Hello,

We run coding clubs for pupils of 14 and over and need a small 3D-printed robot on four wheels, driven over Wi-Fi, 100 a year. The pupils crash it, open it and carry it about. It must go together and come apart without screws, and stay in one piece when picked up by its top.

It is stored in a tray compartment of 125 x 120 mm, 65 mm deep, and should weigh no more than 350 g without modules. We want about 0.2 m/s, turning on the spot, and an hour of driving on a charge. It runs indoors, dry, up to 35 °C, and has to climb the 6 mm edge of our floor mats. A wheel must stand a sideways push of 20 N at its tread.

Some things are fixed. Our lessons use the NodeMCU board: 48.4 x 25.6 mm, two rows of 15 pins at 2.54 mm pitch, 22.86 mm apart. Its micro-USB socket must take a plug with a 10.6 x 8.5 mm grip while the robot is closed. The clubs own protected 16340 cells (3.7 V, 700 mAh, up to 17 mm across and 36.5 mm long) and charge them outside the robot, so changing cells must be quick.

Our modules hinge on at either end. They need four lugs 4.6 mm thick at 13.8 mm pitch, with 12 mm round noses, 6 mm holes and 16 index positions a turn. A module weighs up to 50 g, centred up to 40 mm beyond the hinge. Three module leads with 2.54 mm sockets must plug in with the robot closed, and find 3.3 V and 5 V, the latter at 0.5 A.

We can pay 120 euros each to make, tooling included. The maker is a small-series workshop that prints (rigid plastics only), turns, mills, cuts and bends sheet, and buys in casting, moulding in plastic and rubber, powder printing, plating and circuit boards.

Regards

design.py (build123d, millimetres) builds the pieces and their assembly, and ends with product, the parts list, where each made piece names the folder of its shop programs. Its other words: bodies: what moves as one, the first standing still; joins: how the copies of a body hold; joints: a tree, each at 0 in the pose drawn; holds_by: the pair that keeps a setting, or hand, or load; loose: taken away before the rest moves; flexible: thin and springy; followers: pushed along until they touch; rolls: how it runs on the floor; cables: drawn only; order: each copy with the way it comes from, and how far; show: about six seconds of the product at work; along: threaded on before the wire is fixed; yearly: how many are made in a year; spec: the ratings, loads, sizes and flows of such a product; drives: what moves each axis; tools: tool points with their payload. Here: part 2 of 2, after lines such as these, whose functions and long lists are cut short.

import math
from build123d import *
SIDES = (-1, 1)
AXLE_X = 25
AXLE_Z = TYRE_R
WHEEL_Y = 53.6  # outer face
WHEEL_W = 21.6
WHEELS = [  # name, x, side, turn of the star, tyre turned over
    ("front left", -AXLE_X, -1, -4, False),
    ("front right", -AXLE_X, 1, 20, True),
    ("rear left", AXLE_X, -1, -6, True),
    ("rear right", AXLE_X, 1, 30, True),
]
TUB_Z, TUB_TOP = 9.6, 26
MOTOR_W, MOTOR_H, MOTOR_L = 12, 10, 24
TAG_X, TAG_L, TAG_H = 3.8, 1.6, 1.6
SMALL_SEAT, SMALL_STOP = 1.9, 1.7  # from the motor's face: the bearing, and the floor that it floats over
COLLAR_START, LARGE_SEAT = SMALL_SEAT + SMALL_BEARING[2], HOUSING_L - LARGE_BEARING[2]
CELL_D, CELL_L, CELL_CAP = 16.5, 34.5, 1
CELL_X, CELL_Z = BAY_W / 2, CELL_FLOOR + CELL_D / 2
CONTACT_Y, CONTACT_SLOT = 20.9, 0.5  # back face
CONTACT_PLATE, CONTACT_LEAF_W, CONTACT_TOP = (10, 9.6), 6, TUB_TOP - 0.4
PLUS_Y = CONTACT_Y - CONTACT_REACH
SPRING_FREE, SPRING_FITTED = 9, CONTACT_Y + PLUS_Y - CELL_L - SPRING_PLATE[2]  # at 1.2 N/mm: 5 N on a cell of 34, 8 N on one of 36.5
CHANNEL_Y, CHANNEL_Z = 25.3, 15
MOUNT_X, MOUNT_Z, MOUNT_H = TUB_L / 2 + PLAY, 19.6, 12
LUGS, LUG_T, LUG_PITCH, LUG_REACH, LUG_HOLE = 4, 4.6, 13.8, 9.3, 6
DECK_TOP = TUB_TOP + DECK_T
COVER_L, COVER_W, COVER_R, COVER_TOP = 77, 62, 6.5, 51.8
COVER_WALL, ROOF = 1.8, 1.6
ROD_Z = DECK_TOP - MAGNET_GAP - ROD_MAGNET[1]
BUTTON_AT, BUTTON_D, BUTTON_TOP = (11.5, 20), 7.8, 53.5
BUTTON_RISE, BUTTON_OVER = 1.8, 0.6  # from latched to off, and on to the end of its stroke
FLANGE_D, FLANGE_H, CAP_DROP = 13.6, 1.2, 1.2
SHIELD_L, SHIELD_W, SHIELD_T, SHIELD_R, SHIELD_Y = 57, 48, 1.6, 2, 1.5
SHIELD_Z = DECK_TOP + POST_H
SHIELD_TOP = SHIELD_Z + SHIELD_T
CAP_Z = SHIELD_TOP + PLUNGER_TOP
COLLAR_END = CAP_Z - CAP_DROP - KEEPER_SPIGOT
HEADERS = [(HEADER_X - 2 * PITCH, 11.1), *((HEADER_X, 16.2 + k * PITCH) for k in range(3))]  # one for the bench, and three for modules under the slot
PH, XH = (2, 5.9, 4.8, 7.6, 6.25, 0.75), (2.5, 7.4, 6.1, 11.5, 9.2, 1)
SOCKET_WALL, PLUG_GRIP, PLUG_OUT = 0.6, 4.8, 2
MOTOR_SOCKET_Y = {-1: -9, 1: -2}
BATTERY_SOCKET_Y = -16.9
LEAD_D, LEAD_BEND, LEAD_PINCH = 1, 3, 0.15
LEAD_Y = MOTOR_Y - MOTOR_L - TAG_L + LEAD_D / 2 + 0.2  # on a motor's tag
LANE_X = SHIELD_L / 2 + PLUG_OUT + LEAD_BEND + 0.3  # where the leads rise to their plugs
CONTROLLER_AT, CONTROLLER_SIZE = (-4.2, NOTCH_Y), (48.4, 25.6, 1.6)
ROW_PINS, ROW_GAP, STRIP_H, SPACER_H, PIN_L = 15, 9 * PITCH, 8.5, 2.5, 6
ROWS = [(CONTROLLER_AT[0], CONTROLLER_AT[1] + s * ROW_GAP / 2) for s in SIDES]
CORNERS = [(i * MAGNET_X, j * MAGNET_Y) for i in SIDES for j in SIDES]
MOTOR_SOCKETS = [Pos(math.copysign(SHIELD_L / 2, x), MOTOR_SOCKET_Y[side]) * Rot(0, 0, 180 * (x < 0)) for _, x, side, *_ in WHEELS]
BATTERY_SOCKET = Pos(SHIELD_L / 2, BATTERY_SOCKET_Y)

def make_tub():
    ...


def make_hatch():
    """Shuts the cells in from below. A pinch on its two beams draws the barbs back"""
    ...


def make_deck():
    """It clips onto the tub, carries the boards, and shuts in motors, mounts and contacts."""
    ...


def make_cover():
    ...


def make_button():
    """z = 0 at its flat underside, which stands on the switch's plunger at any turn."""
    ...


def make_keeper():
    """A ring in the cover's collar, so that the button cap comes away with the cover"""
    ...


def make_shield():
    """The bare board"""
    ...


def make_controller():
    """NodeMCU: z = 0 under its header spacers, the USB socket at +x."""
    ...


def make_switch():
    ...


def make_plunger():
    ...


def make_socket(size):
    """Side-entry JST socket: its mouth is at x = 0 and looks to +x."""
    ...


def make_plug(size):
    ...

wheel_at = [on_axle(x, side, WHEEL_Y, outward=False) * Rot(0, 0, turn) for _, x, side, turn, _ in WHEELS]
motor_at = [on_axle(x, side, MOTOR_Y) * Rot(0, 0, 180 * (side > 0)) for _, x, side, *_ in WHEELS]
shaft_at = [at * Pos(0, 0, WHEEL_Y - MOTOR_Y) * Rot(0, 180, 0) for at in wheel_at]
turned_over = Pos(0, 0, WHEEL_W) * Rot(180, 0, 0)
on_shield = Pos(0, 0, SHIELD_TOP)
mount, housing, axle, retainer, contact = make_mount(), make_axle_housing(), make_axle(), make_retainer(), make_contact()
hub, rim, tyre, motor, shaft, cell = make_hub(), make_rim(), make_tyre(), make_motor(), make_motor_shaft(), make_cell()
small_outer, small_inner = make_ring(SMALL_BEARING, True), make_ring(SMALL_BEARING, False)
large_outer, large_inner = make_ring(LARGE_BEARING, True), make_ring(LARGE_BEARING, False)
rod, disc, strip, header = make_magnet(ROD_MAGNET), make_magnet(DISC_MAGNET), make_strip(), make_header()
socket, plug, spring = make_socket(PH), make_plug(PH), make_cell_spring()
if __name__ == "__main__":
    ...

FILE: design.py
    assembly = Compound(children=[
        Location() * make_tub(),  # Tub-1
        Location() * make_hatch(),  # Cell hatch-1
        Location() * make_deck(),  # Deck-1
        Location() * make_cover(),  # Cover-1
        Pos(*BUTTON_AT, CAP_Z) * make_button(),  # Button cap-1
        Pos(*BUTTON_AT, COLLAR_END) * make_keeper(),  # Button keeper-1
        Pos(-MOUNT_X, 0, MOUNT_Z) * Rot(0, 0, 180) * mount,  # Mount-1
        Pos(MOUNT_X, 0, MOUNT_Z) * Rot(180, 0, 0) * mount,  # Mount-2
        *[Pos(s * AXLE_X, 0, AXLE_Z + MOTOR_H / 2) * retainer for s in SIDES],  # Motor retainer
        *[at * housing for at in motor_at],  # Axle housing
        *[at * motor for at in motor_at],  # Gearmotor
        *[at * shaft for at in shaft_at],  # Gearmotor shaft
        *[at * axle for at in shaft_at],  # Axle
        *[at * Pos(0, 0, SMALL_SEAT) * small_outer for at in motor_at],  # Small bearing outer ring
        *[at * Pos(0, 0, SMALL_SEAT) * small_inner for at in motor_at],  # Small bearing inner ring
        *[at * Pos(0, 0, LARGE_SEAT) * large_outer for at in motor_at],  # Large bearing outer ring
        *[at * Pos(0, 0, LARGE_SEAT) * large_inner for at in motor_at],  # Large bearing inner ring
        *[at * hub for at in wheel_at],  # Star hub
        *[at * rim for at in wheel_at],  # Rim
        *[(at * turned_over if w[4] else at) * tyre for at, w in zip(wheel_at, WHEELS)],  # Tyre
        *[Pos(x, y, ROD_Z) * rod for x, y in CORNERS],  # Rod magnet
        *[Pos(x, y, DECK_TOP) * disc for x, y in CORNERS],  # Disc magnet
        *[Pos(s * CELL_X, s * (CELL_L / 2 - PLUS_Y), CELL_Z) * Rot(90 * s, 0, 0) * cell for s in SIDES],  # Cell
        *[Pos(s * CELL_X, -s * CONTACT_Y, CONTACT_TOP) * Rot(0, 0, 90 - 90 * s) * Rot(180, 0, 0) * contact for s in SIDES],  # Cell contact
        *[Pos(s * CELL_X, s * CONTACT_Y, CELL_Z) * Rot(90 * s, 0, 0) * spring for s in SIDES],  # Cell spring
        Pos(0, 0, SHIELD_Z) * make_shield(),  # Motor shield-1
        *[Pos(*at, SHIELD_TOP) * strip for at in ROWS],  # Socket strip
        *[Pos(*at, SHIELD_TOP) * header for at in HEADERS],  # Pin header
        *[on_shield * at * socket for at in MOTOR_SOCKETS],  # Motor socket
        *[on_shield * at * plug for at in MOTOR_SOCKETS],  # Motor plug
        on_shield * BATTERY_SOCKET * make_socket(XH),  # Battery socket-1
        on_shield * BATTERY_SOCKET * make_plug(XH),  # Battery plug-1
        Pos(*BUTTON_AT, SHIELD_TOP) * make_switch(),  # Power switch-1
        Pos(*BUTTON_AT, SHIELD_TOP) * make_plunger(),  # Power switch plunger-1
        Pos(*CONTROLLER_AT, SHIELD_TOP + STRIP_H) * make_controller(),  # Controller-1
    ])


def lead(corners):
    """Stations along straight runs and bends of LEAD_BEND. Every lead stays on the chassis."""
    points = [Vector(*corner) for corner in corners]
    ways = [(b - a).normalized() for a, b in zip(points, points[1:])]
    stations = [(points[0], ways[0])]
    for corner, before, after in zip(points[1:], ways, ways[1:]):
        cut = LEAD_BEND * math.tan(math.radians(before.get_angle(after)) / 2)
        stations += [(corner - before * cut, before), (corner + after * cut, after)]
    stations.append((points[-1], ways[-1]))
    return [["chassis", list(at), list(way)] for at, way in stations]


def motor_lead(x, side, pole):
    """From a motor's plus tag to pin 1 of its plug (pole = 1), or from its other tag to pin 2 (pole = -1), through retainer and deck."""
    end = math.copysign(1, x)
    tag_x, y = x - side * pole * TAG_X, side * LEAD_Y
    pin_y, pin_z = MOTOR_SOCKET_Y[side] - end * pole * PH[0] / 2, SHIELD_TOP + PH[2] / 2
    outer = abs(tag_x) > AXLE_X
    low, lane = (TUB_TOP + 3, LANE_X + 1.2) if outer else (DECK_TOP + 0.8, LANE_X)
    return lead([(tag_x, y, AXLE_Z + TAG_H / 2), (tag_x, y, low), (end * lane, pin_y, low), (end * lane, pin_y, pin_z), (end * (SHIELD_L / 2 + PLUG_OUT), pin_y, pin_z)])


def battery_lead(side):
    """From a left-hand contact up through the deck, along the shield and under its corner to the battery plug."""
    x, lane, low = side * CELL_X, -(CONTACT_Y + 3.2 - 0.6 * side), DECK_TOP + 0.6
    pin_y, pin_z, back = BATTERY_SOCKET_Y + side * XH[0] / 2, SHIELD_TOP + XH[2] / 2, SHIELD_L / 2 + PLUG_OUT
    tab = -(CONTACT_Y + LEAD_D / 2)
    return lead([(x, tab, CELL_Z - 2), (x, tab, CELL_Z + 0.5), (x, lane, TUB_TOP - 1), (x, lane, low),
                 (back - 10, lane, low), (back - 2, pin_y, low), (LANE_X, pin_y, low), (LANE_X, pin_y, pin_z), (back, pin_y, pin_z)])


def series_link():
    """Joins the two right-hand contacts behind their slots."""
    tab, lane = CONTACT_Y + LEAD_D / 2, CHANNEL_Y - LEAD_D
    half = [(CELL_X, tab, CELL_Z - 2), (CELL_X, tab, CELL_Z - 0.5), (CELL_X, lane, TUB_TOP - 2)]
    return lead([*((-x, y, z) for x, y, z in half), *reversed(half)])


def copies(piece, count):
    return [f"{piece}-{n}" for n in range(1, count + 1)]


def drive_unit(n, name, side):
    """The drive goes together on the bench, and clicks into the tub as one. No push passes through a bearing's balls:
    the axle goes into the housing by the MR105's outer ring, and stands on a drift while the wheel is pushed on.
    The groove in the MR105's seat is filled level with epoxy before the axle goes in.
    The bearings' epoxy cures in the housing, whose seats line them up. The wheel's goes into the hub and the stub's groove only, so that none reaches the MR105."""
    outside, inside = [0, side, 0], [0, -side, 0]
    return [
        {"group": f"{name} wheel", "steps": [
            {"put": [f"Rim-{n}"]},
            {"put": [f"Star hub-{n}"], "from": outside, "travel": 16},
            {"put": [f"Tyre-{n}"], "from": outside, "travel": 26}]},
        {"group": f"{name} axle", "steps": [
            {"put": [f"Axle-{n}"]},
            {"put": [f"Small bearing outer ring-{n}", f"Small bearing inner ring-{n}"], "from": inside, "travel": 6},
            {"put": [f"Large bearing outer ring-{n}", f"Large bearing inner ring-{n}"], "from": outside, "travel": 15}]},
        {"group": f"{name} drive", "steps": [
            {"put": [f"Axle housing-{n}"]},
            {"put": [f"@{name} axle"], "from": outside, "travel": 16},
            {"put": [f"@{name} wheel"], "from": outside, "travel": 22},
            {"put": [f"Gearmotor-{n}", f"Gearmotor shaft-{n}"], "from": inside, "travel": 14}]},
        {"put": [f"@{name} drive"], "from": [0, 0, 1], "travel": 35}]


GREEN, GREY, IVORY = "#98d200 plastic", "#45474b plastic", "#e8e1c0 plastic"
ABOVE, BELOW = [0, 0, 1], [0, 0, -1]
GEARMOTOR = "N20 geared DC motor 6 V 100 rpm, 150:1, stall 0.67 A"
MR85, MR105 = "ball bearing MR85ZZ 5 x 8 x 2.5", "ball bearing MR105ZZ 5 x 10 x 4"
SWITCH = "latching push switch 8.5 x 8.5, 30 V 0.3 A"
NUMBERED = list(enumerate(WHEELS, 1))
SOLDERED = [*copies("Socket strip", 2), *copies("Pin header", 4), *copies("Motor socket", 4), "Battery socket-1", "Power switch-1"]

product = {
    "name": "Four-wheel rover",
    "yearly": 100,
    "pieces": {
        "Tub": {"folder": "tub", "material": "PETG", "finish": GREY},
        "Cell hatch": {"folder": "cell_hatch", "material": "PETG", "finish": GREY},
        "Deck": {"folder": "deck", "material": "PETG", "finish": GREEN},
        "Cover": {"folder": "cover", "material": "PLA", "finish": IVORY},
        "Button cap": {"folder": "button_cap", "material": "PETG", "finish": GREEN},
        "Button keeper": {"folder": "button_keeper", "material": "PLA", "finish": IVORY},
        "Mount": {"folder": "mount", "material": "PETG", "finish": GREEN},
        "Motor retainer": {"folder": "motor_retainer", "material": "PETG", "finish": GREEN},
        "Axle housing": {"folder": "axle_housing", "material": "PETG", "finish": GREY},
        "Axle": {"folder": "axle", "material": "PA12", "finish": GREEN},
        "Star hub": {"folder": "star_hub", "material": "PETG", "finish": GREEN},
        "Rim": {"folder": "rim", "material": "PETG", "finish": "#5c5e62 plastic"},
        "Tyre": {"folder": "tyre", "material": "rubber NR", "finish": "black rubber"},
        "Cell contact": {"folder": "cell_contact", "material": "phosphor bronze", "finish": "nickel", "flexible": True},
        "Motor shield": {"folder": "motor_shield", "material": "FR4", "finish": "#16181c plastic"},
        "Gearmotor": {"bought": GEARMOTOR, "material": "steel", "finish": "steel", "grams": 9.3},
        "Gearmotor shaft": {"bought": GEARMOTOR, "material": "steel", "finish": "steel", "grams": 0.7},
        "Small bearing outer ring": {"bought": MR85, "material": "steel", "finish": "steel", "grams": 0.25},
        "Small bearing inner ring": {"bought": MR85, "material": "steel", "finish": "steel", "grams": 0.15},
        "Large bearing outer ring": {"bought": MR105, "material": "steel", "finish": "steel", "grams": 0.95},
        "Large bearing inner ring": {"bought": MR105, "material": "steel", "finish": "steel", "grams": 0.3},
        "Rod magnet": {"bought": "MAGNET 5x10"},
        "Disc magnet": {"bought": "MAGNET 6x3"},
        "Cell": {"bought": "protected lithium-ion cell 16340, 3.7 V 700 mAh", "material": "steel", "finish": "#2a62b8 plastic", "grams": 18},
        "Cell spring": {"bought": f"battery contact plate 12 x 11 with conical spring, free length {SPRING_FREE}, 1.2 N/mm", "material": "spring steel", "finish": "nickel", "grams": 0.5, "flexible": True},
        "Controller": {"bought": "NodeMCU ESP8266 Wi-Fi controller board, 5 V 0.4 W", "material": "FR4", "finish": "#1c2026 plastic", "grams": 8},
        "Socket strip": {"bought": "socket strip 1 x 15, 2.54 mm", "material": "PBT-GF30", "finish": "black plastic", "grams": 1.2},
        "Pin header": {"bought": "pin header 1 x 7, 2.54 mm", "material": "PBT-GF30", "finish": "black plastic", "grams": 0.4},
        "Motor socket": {"bought": "JST S2B-PH-K socket, 2 A", "material": "PA6", "finish": "white plastic", "grams": 0.2},
        "Motor plug": {"bought": "JST PHR-2 keyed plug, 2 A", "material": "PA6", "finish": "white plastic", "grams": 0.15},
        "Battery socket": {"bought": "JST S2B-XH-A socket, 3 A", "material": "PA6", "finish": "white plastic", "grams": 0.4},
        "Battery plug": {"bought": "JST XHP-2 keyed plug, 3 A", "material": "PA6", "finish": "white plastic", "grams": 0.25},
        "Power switch": {"bought": SWITCH, "material": "PA6", "finish": "grey plastic", "grams": 0.7},
        "Power switch plunger": {"bought": SWITCH, "material": "acetal (POM)", "finish": "blue plastic", "grams": 0.1},
    },
    "bodies": {
        "chassis": ["Tub-1"],
        **{f"{name} wheel": [f"{piece}-{n}" for piece in ("Gearmotor shaft", "Axle", "Small bearing inner ring", "Large bearing inner ring", "Star hub", "Rim", "Tyre")] for n, (name, *_) in NUMBERED},
        "plunger": ["Power switch plunger-1"],
        "cover": ["Cover-1", "Button keeper-1", *copies("Disc magnet", 4)],
        "button": ["Button cap-1"],
    },
    "joins": [
        ["Motor shield-1", "Deck-1", "snap"],
        *([part, "Tub-1", "snap"] for part in ("Deck-1", "Cell hatch-1", *copies("Axle housing", 4), *copies("Motor retainer", 2))),
        *([part, "Tub-1", "snap"] for part in copies("Cell contact", 2)),
        *([part, "Tub-1", "rests"] for part in copies("Cell spring", 2)),
        *([magnet, "Tub-1", "glue"] for magnet in copies("Rod magnet", 4)),
        *([part, "Cover-1", "glue"] for part in (*copies("Disc magnet", 4), "Button keeper-1")),
        *([f"{a}-{n}", f"{b}-{n}", "glue"] for n, _ in NUMBERED for a, b in (("Star hub", "Rim"), ("Star hub", "Axle"), ("Small bearing inner ring", "Axle"), ("Large bearing inner ring", "Axle"), ("Large bearing outer ring", "Axle housing"))),
        *([f"Tyre-{n}", f"Rim-{n}", "press"] for n, _ in NUMBERED),
        *([part, "Motor shield-1", "solder"] for part in SOLDERED),
        *([f"Motor plug-{n}", f"Motor socket-{n}", "press"] for n, _ in NUMBERED),
        *(["Controller-1", strip_copy, "press"] for strip_copy in copies("Socket strip", 2)),
        ["Battery plug-1", "Battery socket-1", "press"],
    ],
    "joints": [
        *({"name": name, "type": "hinge", "on": "chassis", "moves": f"{name} wheel", "at": [x, side * (WHEEL_Y - WHEEL_W / 2), AXLE_Z], "axis": [0, -1, 0]} for name, x, side, *_ in WHEELS),
        {"name": "cover", "type": "slide", "on": "chassis", "moves": "cover", "at": [0, 0, TUB_TOP], "axis": ABOVE, "range": [0, 40], "loose": True},
        {"name": "power", "type": "slide", "on": "chassis", "moves": "plunger", "at": [*BUTTON_AT, CAP_Z], "axis": ABOVE, "range": [-BUTTON_OVER, BUTTON_RISE],
         "holds_by": ["Power switch-1", "Power switch plunger-1"]},
        {"name": "cap", "type": "slide", "on": "cover", "moves": "button", "at": [*BUTTON_AT, BUTTON_TOP], "axis": ABOVE, "range": [-CAP_DROP, COVER_TOP - ROOF - CAP_Z - FLANGE_H]},
    ],
    "followers": [{"joint": "cap", "between": ["Button cap-1", "Power switch plunger-1"], "toward": -1}],
    "drives": [{"joint": name, "by": [f"Gearmotor-{n}", f"Gearmotor shaft-{n}"], "rated": 0.025, "peak": 0.13, "speed": 600, "brake": False} for n, (name, *_) in NUMBERED],
    "rolls": {"along": [-1, 0, 0], "wheels": [[name, f"Tyre-{n}"] for n, (name, *_) in NUMBERED]},
    "tools": [{"on": f"Mount-{n}", "at": [s * (MOUNT_X + LUG_REACH), 0, MOUNT_Z], "payload_kg": 0.05} for n, s in enumerate(SIDES, 1)],
    # Rails
    #   VBAT  7.4 V (8.4 full), 2.8 A at most: two cells in series, charged outside the rover, the battery leads, J1, resettable fuse F1 (2 A).
    #   VM    VBAT behind Q1, whose gate the power button pulls down: the button cuts all drives, and the logic unless USB feeds it.
    #         Q2 blocks cells that are put in backwards, whose flat ends miss the plus contacts anyway.
    #   +5V   1 A all the time from the step-down converter U3 on VM: 0.5 A for the module headers, and through D1 the controller (0.08 A, and 0.2 A for +3V3), which USB can feed alone.
    #   +3V3  0.2 A from the controller's own regulator, also on the module headers.
    # Headers J6 to J9, all with one pin-out: 1 signal, 2 +3V3, 3 ground, 4 echo (5 V, through a divider to D7), 5 ground, 6 +5V, 7 signal
    #   pins 1 and 7: J7 D0 and D4 (line sensor, ranger), J8 D3 and D8 (spare, claw), J9 TX and RX (camera); J6 repeats J7 for the bench
    # Motors, each on a bridge of its own that limits it to 0.67 A, behind a resettable fuse (0.2 A) that rests a jammed one; PWM of 70% gives 6 V from full cells
    #   front left  U1 bridge B, F12, J2      front right  U1 bridge A, F11, J3
    #   rear left   U2 bridge A, F21, J4      rear right   U2 bridge B, F22, J5
    # All four are wired alike: red from the plus tag to pin 1 of the plug, black to pin 2. D1 of the controller makes pin 1 of both left sockets high and D2 pin 2;
    # D5 makes pin 2 of both right sockets high and D6 pin 1, as these motors face the other way. There are no brakes, encoders or fans.
    "cables": [
        *({"d": LEAD_D, "finish": colour, "through": motor_lead(x, side, pole)} for _, x, side, *_ in WHEELS for pole, colour in ((1, "red plastic"), (-1, "black plastic"))),
        {"d": LEAD_D, "finish": "red plastic", "through": battery_lead(1)},
        {"d": LEAD_D, "finish": "black plastic", "through": battery_lead(-1)},
        {"d": LEAD_D, "finish": "black plastic", "through": series_link()},
    ],
    "order": [
        {"put": ["Tub-1"]},
        {"put": copies("Rod magnet", 4), "from": ABOVE, "travel": 15},
        {"put": [*copies("Cell contact", 2), *copies("Cell spring", 2)], "from": ABOVE, "travel": 22},
        *(step for n, (name, _, side, *_) in NUMBERED for step in drive_unit(n, name, side)),
        {"put": copies("Motor retainer", 2), "from": ABOVE, "travel": 18},
        {"put": copies("Mount", 2), "from": ABOVE, "travel": 28},
        {"put": ["Deck-1"], "from": ABOVE, "travel": 15},
        {"group": "shield", "steps": [
            {"put": ["Motor shield-1"]},
            {"put": [*copies("Motor socket", 4), "Battery socket-1"], "from": ABOVE, "travel": 8},
            *({"put": [part], "from": ABOVE, "travel": 12} for part in (*copies("Socket strip", 2), *copies("Pin header", 4))),
            {"put": ["Power switch-1", "Power switch plunger-1"], "from": ABOVE, "travel": 14}]},
        {"put": ["@shield"], "from": ABOVE, "travel": 12},
        {"put": ["Motor plug-1", "Motor plug-2"], "from": [-1, 0, 0], "travel": 10},
        {"put": ["Motor plug-3", "Motor plug-4", "Battery plug-1"], "from": [1, 0, 0], "travel": 10},
        {"put": ["Controller-1"], "from": ABOVE, "travel": 14},
        {"group": "lid", "steps": [
            {"put": ["Cover-1"]},
            {"put": copies("Disc magnet", 4), "from": BELOW, "travel": 14},
            {"put": ["Button cap-1"], "from": BELOW, "travel": 36},
            {"put": ["Button keeper-1"], "from": BELOW, "travel": 28}]},
        {"put": ["@lid"], "from": ABOVE, "travel": 40},
        {"put": copies("Cell", 2), "from": BELOW, "travel": 30},
        {"put": ["Cell hatch-1"], "from": BELOW, "travel": 15},
    ],
    "show": [
        {"move": {"power": BUTTON_RISE}, "seconds": 0.3},
        {"move": {"power": -BUTTON_OVER}, "seconds": 0.3},
        {"move": {"power": 0}, "seconds": 0.2},
        {"light": True, "seconds": 0.3},
        {"move": {"roll": 150}, "seconds": 1.5},
        {"move": {"roll": 0}, "seconds": 1.5},
        {"move": {"cover": 40}, "seconds": 1},
        {"move": {"cover": 0}, "seconds": 1},
    ],
    "spec": {"size": [109.4, 107.2, 53.5], "grams": 270, "volts": 7.4, "watts": 4, "run_hours": 1},
}
